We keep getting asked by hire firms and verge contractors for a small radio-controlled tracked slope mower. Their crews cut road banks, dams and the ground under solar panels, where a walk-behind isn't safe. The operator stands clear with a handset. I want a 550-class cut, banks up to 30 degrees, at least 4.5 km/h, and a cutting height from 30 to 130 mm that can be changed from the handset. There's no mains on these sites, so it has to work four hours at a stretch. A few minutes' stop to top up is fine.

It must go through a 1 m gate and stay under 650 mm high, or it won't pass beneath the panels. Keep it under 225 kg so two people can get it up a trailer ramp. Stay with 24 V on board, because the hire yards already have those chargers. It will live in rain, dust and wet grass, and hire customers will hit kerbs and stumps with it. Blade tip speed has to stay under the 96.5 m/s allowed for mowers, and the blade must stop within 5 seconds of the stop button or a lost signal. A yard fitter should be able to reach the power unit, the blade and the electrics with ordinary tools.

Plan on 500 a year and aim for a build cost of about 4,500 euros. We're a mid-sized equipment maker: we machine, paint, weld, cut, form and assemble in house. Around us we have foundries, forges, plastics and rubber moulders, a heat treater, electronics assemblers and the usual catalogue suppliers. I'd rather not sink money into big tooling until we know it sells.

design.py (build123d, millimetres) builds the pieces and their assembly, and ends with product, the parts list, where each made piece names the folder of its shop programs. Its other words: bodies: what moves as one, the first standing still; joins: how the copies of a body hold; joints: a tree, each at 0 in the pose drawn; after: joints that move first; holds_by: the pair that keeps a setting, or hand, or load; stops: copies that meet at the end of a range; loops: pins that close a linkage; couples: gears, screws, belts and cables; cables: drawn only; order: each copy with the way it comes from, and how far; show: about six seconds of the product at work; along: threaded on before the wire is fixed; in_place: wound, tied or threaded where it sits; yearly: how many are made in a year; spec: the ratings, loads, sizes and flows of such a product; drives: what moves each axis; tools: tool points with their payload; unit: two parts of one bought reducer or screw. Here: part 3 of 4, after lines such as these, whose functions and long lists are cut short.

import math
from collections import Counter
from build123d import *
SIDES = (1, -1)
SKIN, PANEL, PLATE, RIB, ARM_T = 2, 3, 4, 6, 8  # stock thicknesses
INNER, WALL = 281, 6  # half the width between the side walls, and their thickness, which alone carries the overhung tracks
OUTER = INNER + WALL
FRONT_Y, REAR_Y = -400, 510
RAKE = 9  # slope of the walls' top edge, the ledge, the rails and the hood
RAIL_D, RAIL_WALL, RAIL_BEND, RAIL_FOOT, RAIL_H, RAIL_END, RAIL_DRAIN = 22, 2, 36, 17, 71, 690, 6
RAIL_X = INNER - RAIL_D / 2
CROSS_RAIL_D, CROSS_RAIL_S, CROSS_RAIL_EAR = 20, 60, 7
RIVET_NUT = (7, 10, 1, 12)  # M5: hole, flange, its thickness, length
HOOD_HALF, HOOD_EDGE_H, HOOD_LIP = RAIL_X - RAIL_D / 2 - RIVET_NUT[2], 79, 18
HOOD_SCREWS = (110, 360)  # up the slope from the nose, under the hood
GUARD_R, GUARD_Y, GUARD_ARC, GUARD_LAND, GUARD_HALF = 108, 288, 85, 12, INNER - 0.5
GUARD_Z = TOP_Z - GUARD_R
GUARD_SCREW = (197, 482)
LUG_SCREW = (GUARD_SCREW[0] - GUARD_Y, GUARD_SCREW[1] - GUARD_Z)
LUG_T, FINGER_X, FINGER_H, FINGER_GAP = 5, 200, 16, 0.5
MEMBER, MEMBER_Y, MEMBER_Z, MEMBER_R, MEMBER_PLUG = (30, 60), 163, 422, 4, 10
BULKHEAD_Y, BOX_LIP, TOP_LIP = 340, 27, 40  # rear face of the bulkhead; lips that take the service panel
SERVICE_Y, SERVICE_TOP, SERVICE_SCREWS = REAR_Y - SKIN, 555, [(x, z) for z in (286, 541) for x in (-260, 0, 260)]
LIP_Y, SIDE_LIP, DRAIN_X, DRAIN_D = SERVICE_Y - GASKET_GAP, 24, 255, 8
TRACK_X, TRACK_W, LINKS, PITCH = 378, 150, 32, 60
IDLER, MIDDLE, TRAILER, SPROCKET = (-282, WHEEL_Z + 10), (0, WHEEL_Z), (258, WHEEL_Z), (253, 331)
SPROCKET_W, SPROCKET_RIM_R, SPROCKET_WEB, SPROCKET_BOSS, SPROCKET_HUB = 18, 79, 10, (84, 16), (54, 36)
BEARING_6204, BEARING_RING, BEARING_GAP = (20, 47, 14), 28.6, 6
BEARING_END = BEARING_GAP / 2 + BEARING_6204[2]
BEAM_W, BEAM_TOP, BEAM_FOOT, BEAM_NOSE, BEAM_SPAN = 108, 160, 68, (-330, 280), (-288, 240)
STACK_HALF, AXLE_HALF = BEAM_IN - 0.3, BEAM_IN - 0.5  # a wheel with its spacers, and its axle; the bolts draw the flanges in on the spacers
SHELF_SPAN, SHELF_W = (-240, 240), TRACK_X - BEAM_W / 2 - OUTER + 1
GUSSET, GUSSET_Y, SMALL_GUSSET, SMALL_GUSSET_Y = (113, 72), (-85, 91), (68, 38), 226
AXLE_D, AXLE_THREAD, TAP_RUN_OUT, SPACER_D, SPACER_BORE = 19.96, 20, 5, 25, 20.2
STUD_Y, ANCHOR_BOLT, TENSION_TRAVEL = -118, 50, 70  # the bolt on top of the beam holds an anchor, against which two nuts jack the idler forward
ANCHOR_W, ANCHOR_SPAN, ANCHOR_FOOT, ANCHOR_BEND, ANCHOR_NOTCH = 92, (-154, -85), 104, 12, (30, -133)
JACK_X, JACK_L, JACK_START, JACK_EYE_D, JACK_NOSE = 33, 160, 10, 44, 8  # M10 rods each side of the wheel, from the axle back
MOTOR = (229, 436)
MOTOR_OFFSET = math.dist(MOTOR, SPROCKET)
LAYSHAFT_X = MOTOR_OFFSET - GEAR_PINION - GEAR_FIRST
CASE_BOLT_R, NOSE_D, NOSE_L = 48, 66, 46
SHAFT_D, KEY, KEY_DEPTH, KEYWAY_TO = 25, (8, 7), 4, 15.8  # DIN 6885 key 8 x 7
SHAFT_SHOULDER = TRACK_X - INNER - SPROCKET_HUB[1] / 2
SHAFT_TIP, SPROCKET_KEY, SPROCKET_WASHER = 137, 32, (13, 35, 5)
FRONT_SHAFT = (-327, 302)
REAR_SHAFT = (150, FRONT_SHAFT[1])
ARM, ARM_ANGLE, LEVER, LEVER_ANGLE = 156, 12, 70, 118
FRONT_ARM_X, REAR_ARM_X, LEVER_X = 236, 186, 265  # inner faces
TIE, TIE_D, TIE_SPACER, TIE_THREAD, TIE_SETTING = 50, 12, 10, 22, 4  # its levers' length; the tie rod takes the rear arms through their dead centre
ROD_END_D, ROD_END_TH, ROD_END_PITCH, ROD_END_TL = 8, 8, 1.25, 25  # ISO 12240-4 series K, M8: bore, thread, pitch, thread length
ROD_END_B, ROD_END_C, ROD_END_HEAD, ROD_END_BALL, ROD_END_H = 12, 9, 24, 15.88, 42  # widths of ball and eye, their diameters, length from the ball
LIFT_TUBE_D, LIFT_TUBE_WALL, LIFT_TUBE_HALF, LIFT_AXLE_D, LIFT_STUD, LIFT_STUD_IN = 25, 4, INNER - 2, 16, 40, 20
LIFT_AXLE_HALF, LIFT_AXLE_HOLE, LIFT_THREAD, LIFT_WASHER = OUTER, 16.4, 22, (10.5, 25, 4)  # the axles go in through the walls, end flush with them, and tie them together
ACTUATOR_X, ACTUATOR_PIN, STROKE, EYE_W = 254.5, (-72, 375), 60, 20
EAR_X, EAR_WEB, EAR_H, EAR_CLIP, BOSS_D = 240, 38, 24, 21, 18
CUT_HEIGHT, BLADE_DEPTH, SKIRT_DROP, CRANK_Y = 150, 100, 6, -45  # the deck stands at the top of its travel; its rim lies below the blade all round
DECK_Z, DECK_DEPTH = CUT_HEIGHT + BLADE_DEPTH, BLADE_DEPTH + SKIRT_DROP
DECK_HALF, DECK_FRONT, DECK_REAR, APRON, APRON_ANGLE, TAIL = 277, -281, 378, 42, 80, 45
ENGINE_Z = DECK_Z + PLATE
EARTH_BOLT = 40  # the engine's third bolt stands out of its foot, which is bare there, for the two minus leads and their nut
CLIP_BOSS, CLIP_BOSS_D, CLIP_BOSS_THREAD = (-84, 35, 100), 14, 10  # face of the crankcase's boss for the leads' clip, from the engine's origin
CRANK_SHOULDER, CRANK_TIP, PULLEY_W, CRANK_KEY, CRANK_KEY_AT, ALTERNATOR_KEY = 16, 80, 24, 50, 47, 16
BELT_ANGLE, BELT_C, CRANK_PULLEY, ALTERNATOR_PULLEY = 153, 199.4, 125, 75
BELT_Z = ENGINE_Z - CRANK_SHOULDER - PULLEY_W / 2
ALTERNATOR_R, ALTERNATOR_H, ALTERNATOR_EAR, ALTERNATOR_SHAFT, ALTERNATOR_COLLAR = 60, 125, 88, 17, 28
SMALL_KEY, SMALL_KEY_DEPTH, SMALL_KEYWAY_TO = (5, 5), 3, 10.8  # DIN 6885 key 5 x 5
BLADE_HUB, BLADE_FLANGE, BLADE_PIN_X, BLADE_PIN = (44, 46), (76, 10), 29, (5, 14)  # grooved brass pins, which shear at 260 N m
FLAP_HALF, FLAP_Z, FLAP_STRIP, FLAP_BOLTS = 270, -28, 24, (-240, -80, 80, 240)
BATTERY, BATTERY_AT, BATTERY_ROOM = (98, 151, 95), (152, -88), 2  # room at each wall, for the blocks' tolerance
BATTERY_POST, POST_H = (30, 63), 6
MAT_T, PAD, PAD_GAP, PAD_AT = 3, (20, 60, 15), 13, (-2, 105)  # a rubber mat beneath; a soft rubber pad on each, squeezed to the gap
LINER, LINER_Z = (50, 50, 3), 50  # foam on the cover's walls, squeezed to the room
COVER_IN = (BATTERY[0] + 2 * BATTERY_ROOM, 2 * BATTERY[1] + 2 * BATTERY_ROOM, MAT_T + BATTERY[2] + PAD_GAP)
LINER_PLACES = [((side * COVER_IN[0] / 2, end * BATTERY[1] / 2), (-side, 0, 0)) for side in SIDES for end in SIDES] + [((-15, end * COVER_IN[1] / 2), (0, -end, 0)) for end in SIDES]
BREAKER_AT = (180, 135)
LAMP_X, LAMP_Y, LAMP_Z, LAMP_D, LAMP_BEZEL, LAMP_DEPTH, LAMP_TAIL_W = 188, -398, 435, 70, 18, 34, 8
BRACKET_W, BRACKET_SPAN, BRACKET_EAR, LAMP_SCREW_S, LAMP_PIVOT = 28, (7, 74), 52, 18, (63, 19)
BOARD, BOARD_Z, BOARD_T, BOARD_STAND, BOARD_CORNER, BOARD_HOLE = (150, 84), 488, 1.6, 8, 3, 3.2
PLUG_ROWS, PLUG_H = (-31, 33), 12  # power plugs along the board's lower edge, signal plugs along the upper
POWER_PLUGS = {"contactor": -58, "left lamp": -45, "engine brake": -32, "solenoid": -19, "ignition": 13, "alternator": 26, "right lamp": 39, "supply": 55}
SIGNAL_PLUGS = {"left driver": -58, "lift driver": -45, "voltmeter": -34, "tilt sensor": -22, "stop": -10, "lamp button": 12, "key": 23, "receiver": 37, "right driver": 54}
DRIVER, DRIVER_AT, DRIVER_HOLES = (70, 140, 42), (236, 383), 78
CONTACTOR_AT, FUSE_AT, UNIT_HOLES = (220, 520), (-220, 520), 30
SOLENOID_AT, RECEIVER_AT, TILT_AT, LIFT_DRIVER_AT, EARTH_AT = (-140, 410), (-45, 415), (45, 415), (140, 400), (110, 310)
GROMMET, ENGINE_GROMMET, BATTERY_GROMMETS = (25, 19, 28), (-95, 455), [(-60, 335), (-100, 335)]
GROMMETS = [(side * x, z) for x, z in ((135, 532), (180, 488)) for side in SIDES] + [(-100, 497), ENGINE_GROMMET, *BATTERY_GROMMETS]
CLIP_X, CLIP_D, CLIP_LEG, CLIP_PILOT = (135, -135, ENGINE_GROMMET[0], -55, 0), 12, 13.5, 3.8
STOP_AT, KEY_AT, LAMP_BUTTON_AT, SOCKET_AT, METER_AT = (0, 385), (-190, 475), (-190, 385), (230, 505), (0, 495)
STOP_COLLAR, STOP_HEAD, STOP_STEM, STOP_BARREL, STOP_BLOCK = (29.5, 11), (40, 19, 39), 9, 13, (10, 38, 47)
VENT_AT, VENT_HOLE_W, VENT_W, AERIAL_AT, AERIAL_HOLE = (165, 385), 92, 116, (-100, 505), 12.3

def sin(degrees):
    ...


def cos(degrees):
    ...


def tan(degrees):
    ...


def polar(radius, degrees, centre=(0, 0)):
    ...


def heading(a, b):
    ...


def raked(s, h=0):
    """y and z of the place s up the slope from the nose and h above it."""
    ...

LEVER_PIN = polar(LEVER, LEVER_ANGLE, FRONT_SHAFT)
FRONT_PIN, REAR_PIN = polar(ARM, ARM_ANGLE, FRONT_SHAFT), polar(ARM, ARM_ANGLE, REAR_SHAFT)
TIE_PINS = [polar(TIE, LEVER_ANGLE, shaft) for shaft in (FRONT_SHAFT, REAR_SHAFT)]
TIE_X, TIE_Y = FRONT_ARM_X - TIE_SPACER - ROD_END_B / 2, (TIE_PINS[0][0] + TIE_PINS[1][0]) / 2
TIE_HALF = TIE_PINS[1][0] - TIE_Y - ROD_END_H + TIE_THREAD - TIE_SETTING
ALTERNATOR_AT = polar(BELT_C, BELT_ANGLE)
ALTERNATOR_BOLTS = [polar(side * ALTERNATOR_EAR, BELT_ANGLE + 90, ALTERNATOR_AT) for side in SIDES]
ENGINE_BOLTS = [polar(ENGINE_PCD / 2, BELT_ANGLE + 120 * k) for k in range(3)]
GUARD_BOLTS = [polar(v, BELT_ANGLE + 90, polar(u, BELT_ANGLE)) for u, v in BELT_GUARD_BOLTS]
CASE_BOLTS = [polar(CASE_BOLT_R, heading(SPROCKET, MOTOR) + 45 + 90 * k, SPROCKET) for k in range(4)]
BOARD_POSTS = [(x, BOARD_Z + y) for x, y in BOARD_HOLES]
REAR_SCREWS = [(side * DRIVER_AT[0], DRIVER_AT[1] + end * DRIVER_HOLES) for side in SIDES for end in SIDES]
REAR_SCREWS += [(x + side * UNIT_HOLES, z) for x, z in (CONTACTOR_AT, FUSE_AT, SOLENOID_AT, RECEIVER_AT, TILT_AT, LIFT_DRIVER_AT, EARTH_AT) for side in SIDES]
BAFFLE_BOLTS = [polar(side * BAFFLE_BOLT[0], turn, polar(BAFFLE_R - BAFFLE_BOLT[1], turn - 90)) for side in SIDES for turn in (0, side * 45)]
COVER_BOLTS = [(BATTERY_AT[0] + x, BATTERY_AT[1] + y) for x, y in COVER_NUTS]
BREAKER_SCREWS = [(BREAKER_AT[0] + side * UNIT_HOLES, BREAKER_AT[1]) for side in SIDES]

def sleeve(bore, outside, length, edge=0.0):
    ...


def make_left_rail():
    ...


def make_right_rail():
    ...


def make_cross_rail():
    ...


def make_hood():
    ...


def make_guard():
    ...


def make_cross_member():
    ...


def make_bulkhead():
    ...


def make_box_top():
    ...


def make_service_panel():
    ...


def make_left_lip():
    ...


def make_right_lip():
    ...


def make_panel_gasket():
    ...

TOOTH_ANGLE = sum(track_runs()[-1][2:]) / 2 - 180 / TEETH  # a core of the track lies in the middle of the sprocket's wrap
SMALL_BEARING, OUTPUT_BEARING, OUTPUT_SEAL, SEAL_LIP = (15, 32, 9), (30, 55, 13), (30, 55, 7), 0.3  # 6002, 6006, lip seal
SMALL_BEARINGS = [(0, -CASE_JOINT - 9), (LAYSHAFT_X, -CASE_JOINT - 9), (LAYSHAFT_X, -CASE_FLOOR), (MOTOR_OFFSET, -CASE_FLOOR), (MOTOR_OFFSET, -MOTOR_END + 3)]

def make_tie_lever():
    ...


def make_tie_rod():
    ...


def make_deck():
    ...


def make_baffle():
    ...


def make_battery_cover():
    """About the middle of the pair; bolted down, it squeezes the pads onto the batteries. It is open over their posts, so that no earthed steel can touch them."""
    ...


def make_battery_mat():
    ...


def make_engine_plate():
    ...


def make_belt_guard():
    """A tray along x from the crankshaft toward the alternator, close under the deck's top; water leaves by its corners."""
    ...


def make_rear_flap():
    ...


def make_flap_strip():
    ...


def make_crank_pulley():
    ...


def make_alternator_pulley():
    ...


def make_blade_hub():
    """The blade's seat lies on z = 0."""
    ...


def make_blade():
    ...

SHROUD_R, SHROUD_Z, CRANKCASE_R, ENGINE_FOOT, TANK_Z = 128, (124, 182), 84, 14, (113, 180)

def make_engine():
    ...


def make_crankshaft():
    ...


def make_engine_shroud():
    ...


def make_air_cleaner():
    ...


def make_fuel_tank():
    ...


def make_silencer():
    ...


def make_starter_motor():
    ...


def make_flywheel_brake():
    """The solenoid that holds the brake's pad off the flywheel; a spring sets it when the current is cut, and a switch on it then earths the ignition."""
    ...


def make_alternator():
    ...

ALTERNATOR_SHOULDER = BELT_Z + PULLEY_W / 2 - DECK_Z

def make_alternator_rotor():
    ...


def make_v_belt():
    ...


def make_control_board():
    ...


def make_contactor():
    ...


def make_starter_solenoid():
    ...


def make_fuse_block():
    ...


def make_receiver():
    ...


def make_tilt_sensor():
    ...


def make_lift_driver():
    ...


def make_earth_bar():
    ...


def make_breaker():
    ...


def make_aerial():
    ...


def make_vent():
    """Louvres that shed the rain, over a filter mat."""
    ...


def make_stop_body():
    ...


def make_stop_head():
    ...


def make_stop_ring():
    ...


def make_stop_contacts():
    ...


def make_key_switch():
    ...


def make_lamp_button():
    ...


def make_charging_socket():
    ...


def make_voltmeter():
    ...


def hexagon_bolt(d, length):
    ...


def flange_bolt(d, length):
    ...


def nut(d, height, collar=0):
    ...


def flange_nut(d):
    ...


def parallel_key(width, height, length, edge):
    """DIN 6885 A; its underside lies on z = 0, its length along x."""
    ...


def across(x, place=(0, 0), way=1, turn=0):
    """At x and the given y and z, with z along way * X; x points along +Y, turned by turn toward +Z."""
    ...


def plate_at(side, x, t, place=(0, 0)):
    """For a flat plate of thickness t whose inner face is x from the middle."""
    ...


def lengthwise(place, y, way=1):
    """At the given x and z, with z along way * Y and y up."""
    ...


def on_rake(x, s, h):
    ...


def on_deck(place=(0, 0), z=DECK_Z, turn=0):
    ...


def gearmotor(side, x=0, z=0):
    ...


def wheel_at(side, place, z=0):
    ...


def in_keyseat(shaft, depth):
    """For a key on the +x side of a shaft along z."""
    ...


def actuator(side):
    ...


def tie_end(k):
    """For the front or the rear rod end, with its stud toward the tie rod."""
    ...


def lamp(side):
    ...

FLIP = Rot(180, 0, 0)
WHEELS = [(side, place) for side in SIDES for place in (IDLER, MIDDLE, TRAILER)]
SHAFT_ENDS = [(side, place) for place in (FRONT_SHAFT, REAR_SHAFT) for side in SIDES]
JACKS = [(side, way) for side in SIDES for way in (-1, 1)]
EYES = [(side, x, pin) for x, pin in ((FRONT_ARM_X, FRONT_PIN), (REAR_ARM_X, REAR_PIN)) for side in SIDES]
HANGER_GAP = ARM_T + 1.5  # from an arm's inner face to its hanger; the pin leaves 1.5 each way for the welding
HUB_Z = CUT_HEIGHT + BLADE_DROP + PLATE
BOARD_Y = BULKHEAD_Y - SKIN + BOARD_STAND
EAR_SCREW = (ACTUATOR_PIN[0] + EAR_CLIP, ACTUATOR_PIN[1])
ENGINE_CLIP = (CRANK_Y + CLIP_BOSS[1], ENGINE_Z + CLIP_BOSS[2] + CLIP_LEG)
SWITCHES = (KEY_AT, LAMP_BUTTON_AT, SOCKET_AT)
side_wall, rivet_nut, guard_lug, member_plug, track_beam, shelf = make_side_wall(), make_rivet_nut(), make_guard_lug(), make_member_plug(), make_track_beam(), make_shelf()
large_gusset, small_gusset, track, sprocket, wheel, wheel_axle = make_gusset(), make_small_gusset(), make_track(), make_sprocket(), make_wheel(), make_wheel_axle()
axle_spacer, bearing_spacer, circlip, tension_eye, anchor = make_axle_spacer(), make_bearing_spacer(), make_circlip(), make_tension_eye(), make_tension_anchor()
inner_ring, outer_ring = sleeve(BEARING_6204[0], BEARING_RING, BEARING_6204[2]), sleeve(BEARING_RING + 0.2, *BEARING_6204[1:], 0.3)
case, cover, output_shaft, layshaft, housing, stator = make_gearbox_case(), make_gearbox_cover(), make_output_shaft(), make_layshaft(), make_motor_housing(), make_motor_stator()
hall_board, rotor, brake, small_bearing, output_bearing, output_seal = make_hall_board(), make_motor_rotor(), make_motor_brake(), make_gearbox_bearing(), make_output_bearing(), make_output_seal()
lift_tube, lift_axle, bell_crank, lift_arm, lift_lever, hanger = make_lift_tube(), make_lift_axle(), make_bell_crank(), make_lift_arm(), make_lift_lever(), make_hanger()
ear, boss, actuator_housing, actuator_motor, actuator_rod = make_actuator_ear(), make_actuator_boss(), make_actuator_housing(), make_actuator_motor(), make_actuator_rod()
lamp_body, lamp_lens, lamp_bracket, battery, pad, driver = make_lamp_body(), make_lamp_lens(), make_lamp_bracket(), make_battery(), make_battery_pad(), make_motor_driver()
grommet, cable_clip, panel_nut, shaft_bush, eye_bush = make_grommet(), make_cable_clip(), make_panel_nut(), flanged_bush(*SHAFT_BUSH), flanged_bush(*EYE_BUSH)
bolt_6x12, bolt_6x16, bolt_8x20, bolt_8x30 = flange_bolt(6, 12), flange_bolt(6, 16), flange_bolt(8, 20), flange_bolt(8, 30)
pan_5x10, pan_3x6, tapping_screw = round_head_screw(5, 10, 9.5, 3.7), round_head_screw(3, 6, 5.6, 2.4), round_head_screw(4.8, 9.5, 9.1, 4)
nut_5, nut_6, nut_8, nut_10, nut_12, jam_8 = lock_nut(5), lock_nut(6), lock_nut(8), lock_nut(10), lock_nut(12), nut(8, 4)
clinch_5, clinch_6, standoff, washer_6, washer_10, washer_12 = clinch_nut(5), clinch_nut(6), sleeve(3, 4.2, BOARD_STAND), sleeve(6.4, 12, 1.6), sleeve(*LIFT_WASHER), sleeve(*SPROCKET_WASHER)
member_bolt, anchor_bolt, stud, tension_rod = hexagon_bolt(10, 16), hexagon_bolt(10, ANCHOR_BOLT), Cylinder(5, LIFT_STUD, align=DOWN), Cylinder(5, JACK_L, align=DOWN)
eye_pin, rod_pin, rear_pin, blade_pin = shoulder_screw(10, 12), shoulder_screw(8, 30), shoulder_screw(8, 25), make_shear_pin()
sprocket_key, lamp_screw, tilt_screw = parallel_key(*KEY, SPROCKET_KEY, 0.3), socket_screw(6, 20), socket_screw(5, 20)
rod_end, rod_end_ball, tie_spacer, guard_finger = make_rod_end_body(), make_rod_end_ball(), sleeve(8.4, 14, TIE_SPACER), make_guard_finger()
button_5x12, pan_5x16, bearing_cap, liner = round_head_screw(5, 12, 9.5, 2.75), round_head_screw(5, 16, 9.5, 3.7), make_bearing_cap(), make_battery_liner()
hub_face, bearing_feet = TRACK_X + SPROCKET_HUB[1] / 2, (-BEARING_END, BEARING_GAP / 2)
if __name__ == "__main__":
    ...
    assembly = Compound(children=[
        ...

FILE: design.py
        on_rake(RAIL_X, RAIL_FOOT, 0) * make_left_rail(),  # Left rail-1
        on_rake(-RAIL_X, RAIL_FOOT, 0) * make_right_rail(),  # Right rail-1
        on_rake(0, CROSS_RAIL_S, RAIL_H) * Rot(90, 0, 0) * make_cross_rail(),  # Cross rail-1
        on_rake(0, 0, 0) * make_hood(),  # Hood-1
        *[across(side * (RAIL_X - RAIL_D / 2), raked(s, RAIL_H), -side) * rivet_nut for side in SIDES for s in HOOD_SCREWS],  # Rail nut
        *[across(side * (HOOD_HALF - SKIN), raked(s, RAIL_H), -side) * button_5x12 for side in SIDES for s in HOOD_SCREWS],  # Hood screw
        Pos(0, MEMBER_Y, MEMBER_Z) * make_cross_member(),  # Cross member-1
        *[plate_at(side, INNER - MEMBER_PLUG, MEMBER_PLUG, (MEMBER_Y, MEMBER_Z)) * member_plug for side in SIDES],  # Member plug
        *[across(side * OUTER, (MEMBER_Y, MEMBER_Z), side) * member_bolt for side in SIDES],  # Member bolt
        Location() * make_bulkhead(),  # Bulkhead-1
        Location() * make_box_top(),  # Box top-1
        Location() * make_left_lip(),  # Left lip-1
        Location() * make_right_lip(),  # Right lip-1
        *[Pos(side * TRACK_X, 0, 0) * track_beam for side in SIDES],  # Track beam
        *[Pos(side * (OUTER + SHELF_W / 2), sum(SHELF_SPAN) / 2, BEAM_TOP - PLATE) * shelf for side in SIDES],  # Shelf
        *[lengthwise((side * OUTER, BEAM_TOP), y, -side) * large_gusset for side in SIDES for y in GUSSET_Y],  # Gusset
        *[lengthwise((side * OUTER, BEAM_TOP), SMALL_GUSSET_Y, -side) * small_gusset for side in SIDES],  # Small gusset
        *[Location((side * EAR_X, *ACTUATOR_PIN), (0, 90 - 90 * side, 0)) * ear for side in SIDES],  # Actuator ear
        *[across(side * LEVER_X, ACTUATOR_PIN, side) * boss for side in SIDES],  # Actuator boss
        Pos(0, GUARD_Y, GUARD_Z) * make_guard(),  # Guard-1
        *[plate_at(side, GUARD_HALF - LUG_T, LUG_T, (GUARD_Y, GUARD_Z)) * guard_lug for side in SIDES],  # Guard lug
        *[plate_at(side, FINGER_X, PLATE, (GUARD_Y, GUARD_Z)) * guard_finger for side in SIDES],  # Guard finger
        *[across(side * OUTER, GUARD_SCREW, side) * button_5x12 for side in SIDES],  # Guard screw
        # Tracks and wheels
        *[across(side * TRACK_X) * track for side in SIDES],  # Track
        *[wheel_at(side, place) * wheel for side, place in WHEELS],  # Wheel
        *[wheel_at(side, place, z) * outer_ring for side, place in WHEELS for z in bearing_feet],  # Bearing outer ring
        *[wheel_at(side, place, z) * inner_ring for side, place in WHEELS for z in bearing_feet],  # Bearing inner ring
        *[wheel_at(side, place, -BEARING_GAP / 2) * bearing_spacer for side, place in WHEELS],  # Bearing spacer
        *[wheel_at(side, place, BEARING_END + 0.05) * circlip for side, place in WHEELS],  # Circlip
        *[wheel_at(side, place) * wheel_axle for side, place in WHEELS],  # Wheel axle
        *[wheel_at(side, place, z) * axle_spacer for side, place in WHEELS if place != IDLER for z in (-STACK_HALF, BEARING_END)],  # Axle spacer
        *[across(side * (TRACK_X + way * BEAM_W / 2), place, side * way) * bolt_8x20 for side, place in WHEELS for way in SIDES],  # Axle bolt
        *[across(side * (TRACK_X + way * BEARING_END), IDLER, side * way) * tension_eye for side, way in JACKS],  # Tension eye
        *[lengthwise((side * (TRACK_X + way * JACK_X), IDLER[1]), IDLER[0] + JACK_START + JACK_L) * tension_rod for side, way in JACKS],  # Tension rod
        *[lengthwise((side * (TRACK_X + way * JACK_X), IDLER[1]), ANCHOR_SPAN[0], -1) * nut_10 for side, way in JACKS],  # Tension nut
        *[Pos(side * TRACK_X, 0, 0) * anchor for side in SIDES],  # Tension anchor
        *[Pos(side * TRACK_X, STUD_Y, BEAM_TOP - PLATE - ARM_T) * FLIP * anchor_bolt for side in SIDES],  # Anchor bolt
        *[Pos(side * TRACK_X, STUD_Y, BEAM_TOP) * nut_10 for side in SIDES],  # Anchor nut
        # Track drives
        *[gearmotor(side) * case for side in SIDES],  # Gearbox case
        *[gearmotor(side) * cover for side in SIDES],  # Gearbox cover
        *[gearmotor(side, MOTOR_OFFSET) * bearing_cap for side in SIDES],  # Bearing cap
        *[across(side * INNER, SPROCKET, side, TOOTH_ANGLE) * output_shaft for side in SIDES],  # Output shaft
        *[gearmotor(side, LAYSHAFT_X) * layshaft for side in SIDES],  # Layshaft
        *[gearmotor(side, x, z) * small_bearing for side in SIDES for x, z in SMALL_BEARINGS],  # Gearbox bearing
        *[gearmotor(side, 0, NOSE_L - OUTPUT_SEAL[2] - OUTPUT_BEARING[2]) * output_bearing for side in SIDES],  # Output bearing
        *[gearmotor(side, 0, NOSE_L - OUTPUT_SEAL[2]) * output_seal for side in SIDES],  # Output seal
        *[gearmotor(side, MOTOR_OFFSET) * housing for side in SIDES],  # Motor housing
        *[gearmotor(side, MOTOR_OFFSET) * stator for side in SIDES],  # Motor stator
        *[gearmotor(side, MOTOR_OFFSET) * hall_board for side in SIDES],  # Hall board
        *[gearmotor(side, MOTOR_OFFSET) * rotor for side in SIDES],  # Motor rotor
        *[gearmotor(side, MOTOR_OFFSET) * brake for side in SIDES],  # Motor brake
        *[across(side * OUTER, place, side) * bolt_8x20 for side in SIDES for place in CASE_BOLTS],  # Gearbox bolt
        *[across(side * TRACK_X, SPROCKET, side, TOOTH_ANGLE) * in_keyseat(SHAFT_D, KEY_DEPTH) * sprocket_key for side in SIDES],  # Sprocket key
        *[across(side * TRACK_X, SPROCKET, side, TOOTH_ANGLE) * sprocket for side in SIDES],  # Sprocket
        *[across(side * hub_face, SPROCKET, side) * washer_12 for side in SIDES],  # Sprocket washer
        *[across(side * (hub_face + SPROCKET_WASHER[2]), SPROCKET, side) * nut_12 for side in SIDES],  # Sprocket nut
        # Deck lift
        *[across(0, place) * lift_tube for place in (FRONT_SHAFT, REAR_SHAFT)],  # Lift tube
        *[across(0, place) * lift_axle for place in (FRONT_SHAFT, REAR_SHAFT)],  # Lift axle
        *[across(side * LIFT_TUBE_HALF, place, side) * shaft_bush for side, place in SHAFT_ENDS],  # Shaft bush
        *[across(side * (LIFT_AXLE_HALF - LIFT_STUD_IN + LIFT_STUD), place, side) * stud for side, place in SHAFT_ENDS],  # Lift stud
        *[across(side * OUTER, place, side) * washer_10 for side, place in SHAFT_ENDS],  # Lift washer
        *[across(side * (OUTER + LIFT_WASHER[2]), place, side) * nut_10 for side, place in SHAFT_ENDS],  # Lift nut
        *[plate_at(side, FRONT_ARM_X, ARM_T, FRONT_SHAFT) * bell_crank for side in SIDES],  # Bell crank
        *[plate_at(side, LEVER_X, ARM_T, FRONT_SHAFT) * lift_lever for side in SIDES],  # Lift lever
        *[plate_at(side, REAR_ARM_X, ARM_T, REAR_SHAFT) * lift_arm for side in SIDES],  # Lift arm
        plate_at(1, FRONT_ARM_X, ARM_T, REAR_SHAFT) * make_tie_lever(),  # Tie lever-1
        lengthwise((TIE_X, TIE_PINS[0][1]), TIE_Y) * make_tie_rod(),  # Tie rod-1
        *[tie_end(k) * rod_end for k in (0, 1)],  # Rod end
        *[tie_end(k) * rod_end_ball for k in (0, 1)],  # Rod end ball
        *[lengthwise((TIE_X, TIE_PINS[0][1]), TIE_Y + end * TIE_HALF, end) * jam_8 for end in (-1, 1)],  # Tie nut
        *[across(FRONT_ARM_X, pin, -1) * tie_spacer for pin in TIE_PINS],  # Tie spacer
        *[across(TIE_X - ROD_END_B / 2, pin, -1) * bolt_8x30 for pin in TIE_PINS],  # Tie bolt
        *[across(side * x, pin, -side) * eye_bush for side, x, pin in EYES if pin == FRONT_PIN],  # Eye bush
        *[across(side * (x + HANGER_GAP), pin, -side) * eye_pin for side, x, pin in EYES],  # Hanger pin
        *[across(side * (x + HANGER_GAP + ARM_T), pin, side) * jam_8 for side, x, pin in EYES],  # Hanger nut
        *[actuator(side) * actuator_housing for side in SIDES],  # Actuator housing
        *[actuator(side) * actuator_motor for side in SIDES],  # Actuator motor
        *[actuator(side) * actuator_rod for side in SIDES],  # Actuator rod
        *[across(side * LEVER_X, LEVER_PIN, -side) * rod_pin for side in SIDES],  # Rod pin
        *[across(side * LEVER_X, ACTUATOR_PIN, -side) * rear_pin for side in SIDES],  # Actuator pin
        # Deck, engine and blade
        on_deck() * make_deck(),  # Deck-1
        on_deck() * make_engine_plate(),  # Engine plate-1
        on_deck() * make_baffle(),  # Baffle-1
        *[on_deck(place, DECK_Z - PANEL - PLATE) * FLIP * bolt_6x16 for place in BAFFLE_BOLTS],  # Baffle bolt
        *[plate_at(side, x + HANGER_GAP, ARM_T, pin) * hanger for side, x, pin in EYES],  # Hanger
        on_deck(z=ENGINE_Z) * make_engine(),  # Engine-1
        on_deck(z=ENGINE_Z) * make_crankshaft(),  # Crankshaft-1
        on_deck(z=ENGINE_Z) * make_engine_shroud(),  # Engine shroud-1
        on_deck(z=ENGINE_Z) * make_air_cleaner(),  # Air cleaner-1
        on_deck(z=ENGINE_Z) * make_fuel_tank(),  # Fuel tank-1
        on_deck(z=ENGINE_Z) * make_silencer(),  # Silencer-1
        on_deck(z=ENGINE_Z) * make_starter_motor(),  # Starter motor-1
        on_deck(z=ENGINE_Z) * make_flywheel_brake(),  # Flywheel brake-1
        *[on_deck(place, DECK_Z - PANEL) * FLIP * bolt_8x20 for place in ENGINE_BOLTS[:2]],  # Engine bolt
        on_deck(ENGINE_BOLTS[2], DECK_Z - PANEL) * FLIP * flange_bolt(8, EARTH_BOLT),  # Earth bolt-1
        on_deck(ENGINE_BOLTS[2], ENGINE_Z + ENGINE_FOOT) * flange_nut(8),  # Earth nut-1
        *[on_deck(place, DECK_Z - PANEL) * FLIP * bolt_8x30 for place in ALTERNATOR_BOLTS],  # Alternator bolt
        *[on_deck(place, DECK_Z + 12) * nut_8 for place in ALTERNATOR_BOLTS],  # Alternator nut
        on_deck(ALTERNATOR_AT, turn=BELT_ANGLE) * make_alternator(),  # Alternator-1
        on_deck(ALTERNATOR_AT) * make_alternator_rotor(),  # Alternator rotor-1
        on_deck(ALTERNATOR_AT, BELT_Z) * in_keyseat(ALTERNATOR_SHAFT, SMALL_KEY_DEPTH) * parallel_key(*SMALL_KEY, ALTERNATOR_KEY, 0.3),  # Alternator key-1
        on_deck(ALTERNATOR_AT, BELT_Z) * make_alternator_pulley(),  # Alternator pulley-1
        on_deck(ALTERNATOR_AT, BELT_Z - PULLEY_W / 2) * FLIP * sleeve(8.4, 23, 4),  # Pulley washer-1
        on_deck(ALTERNATOR_AT, BELT_Z - PULLEY_W / 2 - 4) * FLIP * bolt_8x20,  # Pulley bolt-1
        on_deck(z=ENGINE_Z - CRANK_KEY_AT) * in_keyseat(SHAFT_D, KEY_DEPTH) * parallel_key(*KEY, CRANK_KEY, 0.3),  # Crank key-1
        on_deck(z=BELT_Z) * make_crank_pulley(),  # Crank pulley-1
        on_deck(z=BELT_Z, turn=BELT_ANGLE) * make_v_belt(),  # V-belt-1
        on_deck(z=DECK_Z - PANEL, turn=BELT_ANGLE) * make_belt_guard(),  # Belt guard-1
        *[on_deck(place, DECK_Z - PANEL - SKIN) * FLIP * bolt_6x12 for place in GUARD_BOLTS],  # Belt guard bolt
        *[on_deck(place) * clinch_6 for place in GUARD_BOLTS + BAFFLE_BOLTS],  # Deck nut
        *[lengthwise((x, DECK_Z + FLAP_Z), CRANK_Y + DECK_REAR - PANEL, -1) * clinch_6 for x in FLAP_BOLTS],  # Deck nut
        on_deck(z=HUB_Z) * make_blade_hub(),  # Blade hub-1
        *[on_deck((way * BLADE_PIN_X, 0), HUB_Z - PLATE) * blade_pin for way in SIDES],  # Blade pin
        on_deck(z=CUT_HEIGHT) * make_blade(),  # Blade-1
        on_deck(z=HUB_Z - PLATE) * FLIP * sleeve(10.5, 28, 4),  # Blade washer-1
        on_deck(z=HUB_Z - PLATE - 4) * FLIP * hexagon_bolt(10, 40),  # Blade bolt-1
        lengthwise((0, DECK_Z), CRANK_Y + DECK_REAR) * make_rear_flap(),  # Rear flap-1
        lengthwise((0, DECK_Z + FLAP_Z), CRANK_Y + DECK_REAR + PANEL) * make_flap_strip(),  # Flap strip-1
        *[lengthwise((x, DECK_Z + FLAP_Z), CRANK_Y + DECK_REAR + 2 * PANEL) * bolt_6x16 for x in FLAP_BOLTS],  # Flap bolt
        # Batteries
        on_deck(BATTERY_AT) * make_battery_mat(),  # Battery mat-1
        *[on_deck((BATTERY_AT[0], BATTERY_AT[1] + end * BATTERY[1] / 2), DECK_Z + MAT_T, 90 + 90 * end) * battery for end in (-1, 1)],  # Battery
        *[on_deck((BATTERY_AT[0] + PAD_AT[0], BATTERY_AT[1] + end * PAD_AT[1]), DECK_Z + COVER_IN[2]) * pad for end in (-1, 1)],  # Battery pad
        *[on_deck(BATTERY_AT) * Plane((*place, LINER_Z), (0, 0, 1), inward).location * liner for place, inward in LINER_PLACES],  # Battery liner
        on_deck(BATTERY_AT) * make_battery_cover(),  # Battery cover-1
        *[on_deck(place, DECK_Z + SKIN) * clinch_6 for place in COVER_BOLTS],  # Cover nut
        *[on_deck(place, DECK_Z - PANEL) * FLIP * bolt_6x12 for place in COVER_BOLTS],  # Cover bolt
        on_deck(BREAKER_AT) * make_breaker(),  # Breaker-1
        *[on_deck(place, DECK_Z - PANEL) * FLIP * clinch_5 for place in BREAKER_SCREWS],  # Breaker nut
        *[on_deck(place, DECK_Z + PANEL) * pan_5x10 for place in BREAKER_SCREWS],  # Breaker screw
        # Lamps
        *[on_rake(side * LAMP_X, 0, 0) * lamp_bracket for side in SIDES],  # Lamp bracket
        *[on_rake(side * LAMP_X, LAMP_SCREW_S, PANEL) * washer_6 for side in SIDES],  # Lamp washer
        *[on_rake(side * LAMP_X, LAMP_SCREW_S, PANEL + 1.6) * lamp_screw for side in SIDES],  # Lamp screw
        *[on_rake(side * LAMP_X, LAMP_SCREW_S, -PANEL) * FLIP * nut_6 for side in SIDES],  # Lamp nut
        *[lamp(side) * lamp_body for side in SIDES],  # Lamp body
        *[lamp(side) * lamp_lens for side in SIDES],  # Lamp lens
        *[across(side * LAMP_X + BRACKET_W / 2 + PANEL - LAMP_TAIL_W, raked(*LAMP_PIVOT), -1) * tilt_screw for side in SIDES],  # Tilt screw
        *[across(side * LAMP_X + BRACKET_W / 2 + 2 * PANEL, raked(*LAMP_PIVOT)) * nut_5 for side in SIDES],  # Tilt nut
        # Electrics
        *[lengthwise(place, BULKHEAD_Y - SKIN, -1) * clinch_5 for place in REAR_SCREWS],  # Box nut
        *[lengthwise(place, LIP_Y - SKIN, -1) * clinch_5 for place in SERVICE_SCREWS],  # Box nut
        *[lengthwise(place, BULKHEAD_Y - SKIN) * standoff for place in BOARD_POSTS],  # Standoff
        *[lengthwise(place, BULKHEAD_Y) * grommet for place in GROMMETS],  # Grommet
        lengthwise((0, BOARD_Z), BOARD_Y) * make_control_board(),  # Control board-1
        *[lengthwise(place, BOARD_Y + BOARD_T) * pan_3x6 for place in BOARD_POSTS],  # Board screw
        *[lengthwise((side * DRIVER_AT[0], DRIVER_AT[1]), BULKHEAD_Y) * driver for side in SIDES],  # Motor driver
        lengthwise(CONTACTOR_AT, BULKHEAD_Y) * make_contactor(),  # Contactor-1
        lengthwise(FUSE_AT, BULKHEAD_Y) * make_fuse_block(),  # Fuse block-1
        lengthwise(SOLENOID_AT, BULKHEAD_Y) * make_starter_solenoid(),  # Starter solenoid-1
        lengthwise(RECEIVER_AT, BULKHEAD_Y) * make_receiver(),  # Receiver-1
        lengthwise(TILT_AT, BULKHEAD_Y) * make_tilt_sensor(),  # Tilt sensor-1
        lengthwise(LIFT_DRIVER_AT, BULKHEAD_Y) * make_lift_driver(),  # Lift driver-1
        lengthwise(EARTH_AT, BULKHEAD_Y) * make_earth_bar(),  # Earth bar-1
        *[lengthwise(place, BULKHEAD_Y + PANEL) * pan_5x10 for place in REAR_SCREWS],  # Unit screw
        *[Pos(x, MEMBER_Y, MEMBER_Z - MEMBER[1] / 2) * FLIP * cable_clip for x in CLIP_X],  # Cable clip
        *[across(side * EAR_X, (EAR_SCREW[0], EAR_SCREW[1] + CLIP_LEG), -side, -90) * cable_clip for side in SIDES],  # Cable clip
        across(CLIP_BOSS[0], ENGINE_CLIP, -1, -90) * cable_clip,  # Cable clip-8
        across(CLIP_BOSS[0] - 2, (ENGINE_CLIP[0], ENGINE_CLIP[1] - CLIP_LEG), -1) * pan_5x10,  # Engine clip screw-1
        *[across(side * (EAR_X - 2), EAR_SCREW, -side) * pan_5x16 for side in SIDES],  # Ear screw
        *[across(side * (EAR_X + PLATE), EAR_SCREW, side) * nut_5 for side in SIDES],  # Ear nut
        *[Pos(x + CLIP_LEG, MEMBER_Y, MEMBER_Z - MEMBER[1] / 2 - 2) * FLIP * tapping_screw for x in CLIP_X],  # Clip screw
        lengthwise((0, 0), REAR_Y, -1) * make_service_panel(),  # Service panel-1
        lengthwise((0, 0), SERVICE_Y, -1) * make_panel_gasket(),  # Panel gasket-1
        *[lengthwise(place, REAR_Y) * button_5x12 for place in SERVICE_SCREWS],  # Panel screw
        lengthwise(STOP_AT, REAR_Y) * make_stop_body(),  # Stop button body-1
        lengthwise(STOP_AT, REAR_Y) * make_stop_head(),  # Stop button head-1
        lengthwise(STOP_AT, REAR_Y) * make_stop_ring(),  # Stop button nut-1
        lengthwise(STOP_AT, REAR_Y) * make_stop_contacts(),  # Stop button contacts-1
        lengthwise(KEY_AT, REAR_Y) * make_key_switch(),  # Key switch-1
        lengthwise(LAMP_BUTTON_AT, REAR_Y) * make_lamp_button(),  # Lamp button-1
        lengthwise(SOCKET_AT, REAR_Y) * make_charging_socket(),  # Charging socket-1
        *[lengthwise(place, SERVICE_Y, -1) * panel_nut for place in SWITCHES],  # Panel nut
        lengthwise(METER_AT, REAR_Y) * make_voltmeter(),  # Voltmeter-1
        lengthwise(VENT_AT, REAR_Y) * make_vent(),  # Vent-1
        lengthwise(AERIAL_AT, REAR_Y) * make_aerial(),  # Aerial-1
        lengthwise(AERIAL_AT, SERVICE_Y, -1) * nut(12, 4),  # Aerial nut-1
    ])


# What the product is made of
RED, BLACK, BRIGHT = "#c2161f paint", "#1b1b1d paint", "zinc steel"
S235, DC01, FREE_CUTTING = "mild steel S235", "steel DC01", "free-cutting steel 11SMnPb30"
GEARMOTOR = "brushless gear motor 24 V 1000 W 3000 rpm, spur gearbox 22:1, with Hall sensors and spring brake"
ACTUATOR = "linear actuator 24 V 1500 N 6 mm/s, stroke 60, self-locking screw, with limit switches and Hall feedback"
ENGINE = "mower motor, single-cylinder petrol engine 224 cc 7.5 hp 3200 rpm, vertical shaft 25 mm, 24 V electric start, 5 N m spring flywheel brake with 24 V release and a switch that earths the ignition when it sets"
ALTERNATOR = "alternator 28 V 70 A, regulator with field input and speed output, shaft 17 mm"
ROD_END = "rod end M8, male, right-hand, bore 8, 10 kN"
WHEEL_BEARING = "deep groove ball bearing 6204-2RS, 20 x 47 x 14, sealed"
WORK_LAMP = "LED work lamp 24 V 12 W, round 70 mm, IP67"
AERIAL = "puck aerial 2.4 GHz, IP67, M12 stud with nut and coax lead"
STOP_BUTTON = "emergency stop button 22 mm, 40 mm head, twist release, 1 NO + 1 NC"
X, Y, Z = (1, 0, 0), (0, 1, 0), (0, 0, 1)
SLOPE, NORMAL = (0, cos(RAKE), sin(RAKE)), (0, -sin(RAKE), cos(RAKE))
HANDS = {1: "left", -1: "right"}


def made(name, material, finish, **more):
    return {name: {"folder": name.lower().replace(" ", "_"), "material": material, "finish": finish, **more}}


def standard(size, *names, **more):
    return {name: {"bought": size, **more} for name in names}


def bought(name, title, material, finish, grams, **more):
    return {name: {"bought": title, "material": material, "finish": finish, "grams": grams, **more}}


def thread(d, start, end, male=False, pitch=None):
    return {"male": male, "d": d, "pitch": pitch or {5: 0.8, 6: 1, 8: 1.25, 10: 1.5, 12: 1.75}[d], "from": list(start), "to": list(end)}


def shank(d, z0, z1, pitch=None):
    return [thread(d, (0, 0, z0), (0, 0, z1), True, pitch)]


def tapped(d, z0, z1, at=(0, 0), pitch=None):
    return [thread(d, (*at, z0), (*at, z1), False, pitch)]


def flange_bolts(d, length, grams, *names):
    title = f"hex flange bolt M{d} x {length}, class 8.8, zinc plated, DIN 6921, with locking patch"
    return {name: bought(name, title, "steel", BRIGHT, grams, threads=shank(d, -1.5, -length))[name] for name in names}


def copies(name, first, last=None):
    return [f"{name}-{n}" for n in range(first, (last or first) + 1)]


def pair(name, n):
    """The two copies that belong to the n-th wheel, shaft or side."""
    return copies(name, 2 * n - 1, 2 * n)


def each(n, *names):
    return [f"{name}-{n}" for name in names]


def way(direction, sign=1):
    return [sign * c for c in direction]


def put(pieces, direction=None, travel=0):
    return {"put": pieces, "from": list(direction), "travel": travel} if direction else {"put": pieces}


def group(name, *steps):
    return {"group": name, "steps": list(steps)}


def cable(d, finish, *corners):
    """Straights and bends of 3.2 diameters through the corners; a corner that isn't on the frame names its body, and a wider bend its body and radius."""
    points, bodies = [Vector(*c[:3]) for c in corners], [c[3] if len(c) > 3 else "frame" for c in corners]
    radii = [c[4] if len(c) > 4 else 3.2 * d for c in corners]
    ways = [(b - a).normalized() for a, b in zip(points, points[1:])]
    through = [(bodies[0], points[0], ways[0])]
    for body, point, radius, before, after in zip(bodies[1:], points[1:], radii[1:], ways, ways[1:]):
        setback = radius * tan(before.get_angle(after) / 2)
        through += [(body, point - before * setback, before), (body, point + after * setback, after)]
    through.append((bodies[-1], points[-1], ways[-1]))
    return {"d": d, "finish": finish, "through": [[body, [round(c, 1) for c in point], [round(c, 3) for c in heading]] for body, point, heading in through]}


def gearmotor_parts(n):
    return each(n, "Gearbox case", "Gearbox cover", "Bearing cap", "Output shaft", "Layshaft", "Output bearing", "Output seal", "Motor housing", "Motor stator", "Hall board", "Motor rotor", "Motor brake") + copies("Gearbox bearing", 5 * n - 4, 5 * n)

def wheel_steps(n, side, place):
    """The n-th wheel is built on the bench and bolted into its beam; an idler brings its tensioner."""
    out, k = way(X, side), SIDES.index(side) + 1
    rings = [each(m, "Bearing outer ring", "Bearing inner ring") for m in (2 * n - 1, 2 * n)]
    spacers = pair("Tension eye", k) if place == IDLER else pair("Axle spacer", n - k)
    steps = [put(each(n, "Wheel")), put(rings[0], out, 50), put(each(n, "Bearing spacer"), out, 40), put(rings[1], out, 30), put(each(n, "Circlip"), out, 15)]
    steps += [put(each(n, "Wheel axle"), out, 110), put(spacers[:1], way(X, -side), 45), put(spacers[1:], out, 45)]
    fixing = [put(each(2 * n - 1, "Axle bolt"), out, 24), put(each(2 * n, "Axle bolt"), way(X, -side), 24)]
    if place == IDLER:
        steps += [put(pair("Tension rod", k), Y, 30), put(pair("Tension nut", k), Y, 60), put(each(k, "Tension anchor"), Y, 60), put(each(k, "Anchor bolt"), way(Z, -1), 70)]
        fixing += [put(each(k, "Anchor nut"), Z, 50)]
    return [group(f"wheel {n}", *steps), put([f"@wheel {n}"], way(Z, -1), 200), *fixing]


def shaft_steps(k, shaft):
    """The k-th lift shaft is pinned to the deck's hangers."""
    ends = list(enumerate(SIDES, 2 * k - 1))
    return [put([shaft], Z, 250), *[put(each(n, "Hanger pin"), way(X, -side), 24) for n, side in ends], *[put(each(n, "Hanger nut"), way(X, side), 10) for n, side in ends]]


NUMBERED = list(enumerate(SIDES, 1))
WHEEL_NAMES = [f"{HANDS[side]} {name}" for side in SIDES for name in ("idler", "middle wheel", "rear wheel")]
ENGINE_PARTS = each(1, "Engine", "Engine shroud", "Air cleaner", "Fuel tank", "Silencer", "Starter motor", "Flywheel brake")
LAYSHAFT = polar(LAYSHAFT_X, heading(SPROCKET, MOTOR), SPROCKET)
RAILS = {1: "Left rail-1", -1: "Right rail-1"}
NUT_NAMES = [f"{HANDS[side]} {place} tension nut" for side in SIDES for place in ("inner", "outer")]
BULKHEAD_NUTS, TOP_NUTS = copies("Box nut", 1, len(REAR_SCREWS) + 3), copies("Box nut", len(REAR_SCREWS) + 4, len(REAR_SCREWS) + 6)
TENSION_TURNS = TENSION_TRAVEL / 1.5 * 360
PLUG_Y, CONTACTOR_X = BOARD_Y + BOARD_T + PLUG_H, CONTACTOR_AT[0]
CLIP_Z, DRIVER_Y, STUD_TOP = MEMBER_Z - MEMBER[1] / 2 - CLIP_D / 2 - 1, BULKHEAD_Y + DRIVER[2], BULKHEAD_Y + 22
LOOP_Y, LOOP_Z, LOOP_R = (124, 108, 56, 28), 270, 28  # the engine leads' loop with the deck up: its corners, its bottom and its bends
ENGINE_LEAD_X, ENGINE_LEAD_Z = CLIP_BOSS[0] - CLIP_D / 2 - 1, ENGINE_CLIP[1]
INNER_POST, OUTER_POST, POST_Z = BATTERY_AT[0] - BATTERY_POST[0], BATTERY_AT[0] + BATTERY_POST[0], DECK_Z + COVER_IN[2] - PAD_GAP / 2
FRONT_POSTS, REAR_POSTS = (CRANK_Y + BATTERY_AT[1] + end * (BATTERY[1] / 2 - BATTERY_POST[1]) for end in (-1, 1))
LIVE, RETURN, SHEATH = "red rubber", "black rubber", "#151515 rubber"


def plug(name, y, shift=0):
    """The first two corners of a lead that leaves one of the board's plugs and turns at y."""
    x, row = (POWER_PLUGS[name], PLUG_ROWS[0]) if name in POWER_PLUGS else (SIGNAL_PLUGS[name], PLUG_ROWS[1])
    return (shift - x, PLUG_Y, BOARD_Z + row), (shift - x, y, BOARD_Z + row)


def fuse(k, y):
    """Likewise from the k-th link of the fuse block, counted from the bottom."""
    x, z = FUSE_AT[0] - 15, FUSE_AT[1] + 15 * (k - 3)
    return (x, BULKHEAD_Y + 34, z), (x, y, z)


def service_loop(start, sag, end):
    """Hangs sag below the lower of its ends, so that the service panel comes off far enough for an arm to reach the lead's plug."""
    bottom = min(start[2], end[2]) - sag
    return start, (*start[:2], bottom), (*end[:2], bottom), end


def engine_cable(name, y, dx, dz, parts_at, *on_the_deck):
    """One of the three thin leads that hang free in one loop, from a clip on the cross member to a clip on the engine. Past that, at y = parts_at, it turns to its terminal."""
    x, z = ENGINE_GROMMET[0] + dx, ENGINE_GROMMET[1] + dz
    engine_x, engine_z = ENGINE_LEAD_X + dx, ENGINE_LEAD_Z + dz
    way_out = [(x, y, z), (x, 305, z), (x, 305, CLIP_Z + dz)]
    hanging = [(x, LOOP_Y[0] - dz, CLIP_Z + dz), (x, LOOP_Y[1] - dz, LOOP_Z + dz), (engine_x, LOOP_Y[2] + dz, LOOP_Z + dz)]
    loop = [*[(*corner, "frame", LOOP_R) for corner in hanging], (engine_x, LOOP_Y[3] + dz, engine_z, "deck", LOOP_R)]
    return cable(3.5, SHEATH, *plug(name, y), *way_out, *loop, *[(*corner, "deck") for corner in ((engine_x, parts_at, engine_z), *on_the_deck)])


def side_cables(side):
    def mirrored(*corners):
        return [(side * x, *rest) for x, *rest in corners]

    hand = HANDS[side]
    return [
        cable(12, SHEATH, *mirrored((222, DRIVER_Y, 420), (222, 425, 420), (180, 425, 488), (180, 233, 488))),  # three phases
        cable(5, SHEATH, *mirrored((240, DRIVER_Y, 446), (240, 412, 446), (135, 412, 537), (135, 300, 537), (86, 285, 492), (86, 257, 464))),  # Hall sensors and brake
        cable(3.5, SHEATH, *plug(f"{hand} driver", 372), *mirrored((120, 372, 472), (210, 372, 472), (210, 372, DRIVER_AT[1] + DRIVER[1] / 2))),
        cable(5, SHEATH, (130, BULKHEAD_Y + 24, 402 + 8 * side), (130, 392, 402 + 8 * side), *mirrored((138, 392, 529), (138, 305, 529), (138, 305, CLIP_Z), (138, 134, CLIP_Z), (226, 134, CLIP_Z), (226, 60, CLIP_Z), (ACTUATOR_X, 0, 412), (ACTUATOR_X, -60, 412), (ACTUATOR_X, -87, 412, f"{hand} actuator"))),
        cable(4, SHEATH, *plug(f"{hand} lamp", 375), *mirrored((132, 375, 529), (132, 298, 529), (132, 298, CLIP_Z), (132, 126, CLIP_Z), (220, 126, CLIP_Z), (220, 10, CLIP_Z), (230, -30, 388), (230, -285, 388), (LAMP_X - 6 * side, -315, LAMP_Z + 6), (LAMP_X - 6 * side, LAMP_Y + LAMP_DEPTH, LAMP_Z + 6))),
    ]


product = {
    "name": "Radio-controlled tracked slope mower",
    "yearly": 500,
    "pieces": {
        # Frame
        **made("Side wall", S235, RED), **made("Front panel", S235, RED), **made("Left rail", S235, RED), **made("Right rail", S235, RED), **made("Cross rail", S235, RED),
        **made("Hood", DC01, RED), **made("Cross member", S235, RED), **made("Member plug", S235, RED, threads=tapped(10, 0, MEMBER_PLUG)),
        **made("Bulkhead", DC01, RED), **made("Box top", DC01, RED), **made("Left lip", DC01, RED), **made("Right lip", DC01, RED), **made("Service panel", DC01, RED), **made("Panel gasket", "foam", "black rubber"),
        **made("Track beam", S235, RED), **made("Shelf", S235, RED), **made("Gusset", S235, RED), **made("Small gusset", S235, RED),
        **made("Actuator ear", S235, RED), **made("Actuator boss", S235, RED, threads=tapped(6, 0, INNER - LEVER_X)),
        **made("Guard", DC01, RED), **made("Guard lug", S235, RED, threads=tapped(5, 0, LUG_T, LUG_SCREW)), **made("Guard finger", S235, RED),
        **standard("ISO4017 M10x16", "Member bolt", finish=RED),
        **standard("ISO7380 M5x12", "Guard screw", "Hood screw", "Panel screw", finish=BRIGHT),  # set with thread locker
        **bought("Rail nut", "blind rivet nut M5, knurled, flat head, for a 7 mm hole, steel, zinc plated", "steel", BRIGHT, 2.5, threads=tapped(5, RIVET_NUT[2], -RIVET_NUT[3])),
        # Tracks and wheels
        **bought("Track", f"rubber track {TRACK_W} x {PITCH} x {LINKS}, with steel cores and cords", "rubber", "#2a2a2b rubber", 16000),
        **made("Wheel", "cast iron", "grey steel"), **made("Sprocket", "ductile iron", BLACK),
        **made("Wheel axle", FREE_CUTTING, BRIGHT, threads=tapped(8, AXLE_HALF, AXLE_HALF - AXLE_THREAD) + tapped(8, -AXLE_HALF, AXLE_THREAD - AXLE_HALF)),
        **made("Axle spacer", S235, BRIGHT), **made("Bearing spacer", S235, BRIGHT),
        **made("Tension eye", FREE_CUTTING, BRIGHT, threads=[thread(10, (JACK_EYE_D / 2, 0, JACK_X - BEARING_END), (JACK_START, 0, JACK_X - BEARING_END))]), **made("Tension anchor", S235, BRIGHT),
        **bought("Bearing outer ring", WHEEL_BEARING, "bearing steel 100Cr6", "steel", 72), **bought("Bearing inner ring", WHEEL_BEARING, "bearing steel 100Cr6", "steel", 34),
        **bought("Circlip", "bore circlip DIN 472 47 x 1.75, groove 49.5 x 1.85", "spring steel", "blackened steel", 6.5, flexible=True),
        **flange_bolts(8, 20, 17, "Axle bolt", "Gearbox bolt", "Engine bolt", "Pulley bolt"),
        **standard(f"ISO4017 M10x{ANCHOR_BOLT}", "Anchor bolt"), **standard(f"ROD M10x{JACK_L}", "Tension rod"), **standard("ISO7040 M10", "Tension nut", "Anchor nut", "Lift nut"),  # the rods are set with thread locker
        # Track drives
        **bought("Gearbox case", GEARMOTOR, "aluminium", BLACK, 1750, threads=[t for k in range(4) for t in tapped(8, 0, -18, polar(CASE_BOLT_R, 45 + 90 * k))]),
        **bought("Gearbox cover", GEARMOTOR, "aluminium", BLACK, 600), **bought("Output shaft", GEARMOTOR, "steel", "steel", 1900, threads=shank(12, SHAFT_SHOULDER + SPROCKET_HUB[1], SHAFT_TIP)),
        **bought("Bearing cap", GEARMOTOR, "steel", BRIGHT, 35), **bought("Layshaft", GEARMOTOR, "steel", "steel", 500), **bought("Gearbox bearing", GEARMOTOR, "steel", "steel", 30),
        **bought("Output bearing", GEARMOTOR, "steel", "steel", 115), **bought("Output seal", GEARMOTOR, "rubber NBR", "black rubber", 15),
        **bought("Motor housing", GEARMOTOR, "aluminium", "aluminium", 560), **bought("Motor stator", GEARMOTOR, "steel", "copper", 1700),
        **bought("Hall board", GEARMOTOR, "FR4", "green plastic", 10), **bought("Motor rotor", GEARMOTOR, "steel", "steel", 1200), **bought("Motor brake", GEARMOTOR, "steel", "blackened steel", 700),
        **bought("Sprocket key", "parallel key DIN6885 A 8 x 7 x 32, steel C45", "steel C45", "steel", 13),
        **bought("Sprocket washer", "hardened washer M12, 13 x 35 x 5, DIN 6340, zinc flake", "steel", BRIGHT, 33), **standard("ISO7040 M12", "Sprocket nut"),
        # Deck lift
        **made("Lift tube", S235, RED), **made("Bell crank", S235, RED, threads=tapped(8, 0, ARM_T, polar(TIE, LEVER_ANGLE))), **made("Lift arm", S235, RED),
        **made("Lift lever", S235, RED, threads=tapped(6, 0, ARM_T, polar(LEVER, LEVER_ANGLE))),
        **made("Lift axle", FREE_CUTTING, BRIGHT, threads=tapped(10, LIFT_AXLE_HALF, LIFT_AXLE_HALF - LIFT_THREAD) + tapped(10, -LIFT_AXLE_HALF, LIFT_THREAD - LIFT_AXLE_HALF)),
        **made("Tie lever", S235, RED, threads=tapped(8, 0, ARM_T, polar(TIE, LEVER_ANGLE))),
        **made("Tie rod", FREE_CUTTING, BRIGHT, threads=tapped(8, TIE_HALF, TIE_HALF - TIE_THREAD) + tapped(8, -TIE_HALF, TIE_THREAD - TIE_HALF)),
        **bought("Rod end", ROD_END, BRIGHT, BRIGHT, 21.7, threads=shank(8, -ROD_END_H, ROD_END_TL - ROD_END_H)), **bought("Rod end ball", ROD_END, "bearing steel", "chrome", 10.3),
        **bought("Tie spacer", "spacer sleeve for M8, 8.4 x 14 x 10, steel, zinc plated", "steel", BRIGHT, 8),
        **bought("Shaft bush", "flanged plain bush 16 x 18 x 17, flange 24, plastic", "filled PA6", "dark grey plastic", 2),
        **bought("Eye bush", "flanged plain bush 10 x 12 x 7, flange 18, plastic", "filled PA6", "dark grey plastic", 0.6),
        **standard(f"ROD M10x{LIFT_STUD}", "Lift stud"), **bought("Lift washer", "thick washer M10, 10.5 x 25 x 4, DIN 7349, zinc plated", "steel", BRIGHT, 13), **standard("ISO4035 M8", "Hanger nut", "Tie nut"),  # the studs are set with thread locker
        **bought("Hanger pin", "shoulder screw 10 x 12, M8, ISO 7379, 12.9", "steel", "blackened steel", 21, threads=shank(8, -2.8, -13)),
        **bought("Rod pin", "shoulder screw 8 x 30, M6, ISO 7379, 12.9, with locking patch", "steel", "blackened steel", 19, threads=shank(6, -2.6, -11)),
        **bought("Actuator pin", "shoulder screw 8 x 25, M6, ISO 7379, 12.9, with locking patch", "steel", "blackened steel", 17, threads=shank(6, -2.6, -11)),
        **bought("Actuator housing", ACTUATOR, "aluminium", "aluminium", 560), **bought("Actuator motor", ACTUATOR, "steel", BRIGHT, 380), **bought("Actuator rod", ACTUATOR, "aluminium", "chrome", 160),
        # Deck, engine and blade
        **made("Deck", S235, RED), **made("Engine plate", S235, RED), **made("Hanger", S235, RED, threads=tapped(8, 0, ARM_T)), **made("Belt guard", DC01, BLACK), **made("Baffle", S235, BLACK),
        **bought("Engine", ENGINE, "aluminium", "#55575a paint", 7400, threads=[t for bolt in ENGINE_BOLTS for t in tapped(8, 0, ENGINE_FOOT, bolt)] + [thread(5, CLIP_BOSS, (CLIP_BOSS[0] + CLIP_BOSS_THREAD, *CLIP_BOSS[1:]))]), **bought("Crankshaft", ENGINE, "steel", "steel", 4600, threads=tapped(10, -CRANK_TIP, 34 - CRANK_TIP)),
        **bought("Engine shroud", ENGINE, "PP", "black plastic", 700), **bought("Air cleaner", ENGINE, "PP", "black plastic", 750),
        **bought("Fuel tank", ENGINE, "HDPE", "black plastic", 550), **bought("Silencer", ENGINE, "steel", "blackened steel", 900), **bought("Starter motor", ENGINE, "steel", BLACK, 1100), **bought("Flywheel brake", ENGINE, "steel", BLACK, 400),
        **bought("Earth bolt", f"hex flange bolt M8 x {EARTH_BOLT}, fully threaded, class 8.8, zinc plated, DIN 6921, with locking patch", "steel", BRIGHT, 23, threads=shank(8, -1.5, -EARTH_BOLT)),
        **bought("Earth nut", "serrated flange nut M8, class 8, zinc plated, DIN 6923", "steel", BRIGHT, 7, threads=tapped(8, 0, 8)),  # the two lugs under it are left out, like all lugs
        **flange_bolts(8, 30, 20, "Alternator bolt", "Tie bolt"), **standard("ISO7040 M8", "Alternator nut"),
        **bought("Alternator", ALTERNATOR, "aluminium", "aluminium", 2900), **bought("Alternator rotor", ALTERNATOR, "steel", "steel", 2200, threads=tapped(8, ALTERNATOR_SHOULDER - PULLEY_W + 1, ALTERNATOR_SHOULDER - 1)),
        **bought("Alternator key", "parallel key DIN6885 A 5 x 5 x 16, steel C45", "steel C45", "steel", 3), **bought("Crank key", "parallel key DIN6885 A 8 x 7 x 50, steel C45", "steel C45", "steel", 21),
        **made("Alternator pulley", "steel C45", BRIGHT), **made("Crank pulley", "steel C45", BRIGHT),
        **bought("Pulley washer", "hardened washer M8, 8.4 x 23 x 4, DIN 6340", "steel", "blackened steel", 11),
        **bought("V-belt", "raw-edge V-belt AX 27, 13 x 8, inside length 686", "rubber", "black rubber", 78),
        **flange_bolts(6, 12, 7, "Belt guard bolt", "Cover bolt"), **flange_bolts(6, 16, 8, "Flap bolt", "Baffle bolt"), **standard("CLINCH M6", "Deck nut", "Cover nut"),
        **made("Blade hub", "steel C45", BRIGHT), **made("Blade", "alloy steel 42CrMo4", BLACK),
        **bought("Blade pin", "grooved pin DIN 1473 5 x 14, brass", "brass", "brass", 2.3),
        **standard("ISO4017 M10x40", "Blade bolt"),  # set with thread locker
        **bought("Blade washer", "hardened washer M10, 10.5 x 28 x 4, DIN 6340, zinc flake", "steel", BRIGHT, 17),
        **made("Rear flap", "rubber EPDM", "black rubber"), **made("Flap strip", S235, BRIGHT),
        # Lamps
        **made("Lamp bracket", "stainless steel 304", "stainless steel 304"),
        **bought("Lamp body", WORK_LAMP, "aluminium", "aluminium", 190), **bought("Lamp lens", WORK_LAMP, "PC", "#eef0f2 plastic", 30),
        **standard("ISO7089 M6", "Lamp washer"), **standard("ISO4762 M6x20", "Lamp screw", finish=BRIGHT), **standard("ISO7040 M6", "Lamp nut"),
        **standard("ISO4762 M5x20", "Tilt screw", finish=BRIGHT), **standard("ISO7040 M5", "Tilt nut", "Ear nut"),
        # Electrics
        **made("Control board", "FR4", "green plastic"), **made("Battery cover", DC01, BLACK), **made("Battery mat", "rubber NBR", "black rubber"), **made("Battery pad", "rubber NBR", "black rubber"), **made("Battery liner", "foam", "black rubber"),
        **standard("CLINCH M5", "Box nut", "Breaker nut"), **standard(f"STANDOFF M3x{BOARD_STAND}", "Standoff"), **standard("ISO7045 M3x6", "Board screw"), **standard("ISO7045 M5x10", "Unit screw", "Breaker screw"),
        **bought("Grommet", "snap bushing for a 25 mm hole, bore 19, 2 mm panel, nylon", "PA6", "black plastic", 2, flexible=True),
        **bought("Motor driver", "brushless motor driver 24 V 50 A, 100 A peak, with Hall inputs, brake output and its own fuse", "aluminium", "aluminium", 650),
        **bought("Contactor", "DC contactor 24 V coil, 250 A", "PA6", "black plastic", 430),
        **bought("Fuse block", "fuse block 32 V, five ways on one bus bar, with links of 200, 100, 80, 10 and 10 A", "PA6", "black plastic", 210),
        **bought("Starter solenoid", "starter solenoid 24 V 100 A", "steel", BRIGHT, 210),
        **bought("Receiver", "radio receiver 2.4 GHz 5 V, six channels, with fail-safe and aerial socket", "ABS", "black plastic", 20),
        **bought("Aerial", AERIAL, "ASA", "black plastic", 35, threads=shank(12, -0.5, -14, 1)), **bought("Aerial nut", AERIAL, "brass", "chrome", 5, threads=tapped(12, 0, 4, pitch=1)),
        **bought("Tilt sensor", "two-axis inclinometer 5 V, 60 degrees each way, analogue outputs", "ABS", "black plastic", 30),
        **bought("Lift driver", "synchronising controller for two Hall actuators, 24 V, 2 x 10 A, limits set to 4 A, with its own 15 A fuse", "aluminium", "aluminium", 110),
        **bought("Earth bar", "earth bar 250 A, four M8 studs", "brass", "chrome", 150),
        **bought("Breaker", "battery circuit breaker 32 V 200 A with isolating lever, ignition protected, IP67, with stud boots", "PA6", "black plastic", 140),
        **bought("Vent", "louvred exit filter 116 x 116, IP54, snap-in", "ABS", "black plastic", 70),
        **bought("Battery", "sealed lead-acid battery 12 V 15 Ah, 225 A for 5 s, 151 x 98 x 95, M5 posts with bolts and boots", "ABS", "black plastic", 4200),
        **bought("Cable clip", "P-clip 12 mm, steel with rubber liner", "steel", BRIGHT, 6), **standard("TAPPING 4.8x9.5", "Clip screw"), **standard("ISO7045 M5x16", "Ear screw"),
        **standard("ISO7045 M5x10", "Engine clip screw"),  # set with thread locker
        **bought("Stop button body", STOP_BUTTON, "PA6", "black plastic", 14, threads=shank(22, -STOP_BARREL, -0.5, 1.5)), **bought("Stop button head", STOP_BUTTON, "PA6", "red plastic", 14),
        **bought("Stop button nut", STOP_BUTTON, "PA6", "grey plastic", 4, threads=tapped(22, -8, -SKIN, pitch=1.5)), **bought("Stop button contacts", STOP_BUTTON, "PA6", "grey plastic", 28),
        **bought("Key switch", "panel key switch 22 mm, 2 positions, maintained, 1 NO, 24 V 5 A", "zinc", "chrome", 55, threads=shank(22, -0.5, -13, 1.5)),
        **bought("Lamp button", "latching push switch 22 mm, 24 V 5 A", "stainless steel", "chrome", 35, threads=shank(22, -0.5, -13, 1.5)),
        **bought("Charging socket", "charging socket 22 mm, 2 poles, 32 V 10 A, with cap", "PA6", "black plastic", 25, threads=shank(22, -0.5, -13, 1.5)),
        **bought("Panel nut", "panel nut M22 x 1.5", "brass", "chrome", 8, threads=tapped(22, 0, 4, pitch=1.5)),
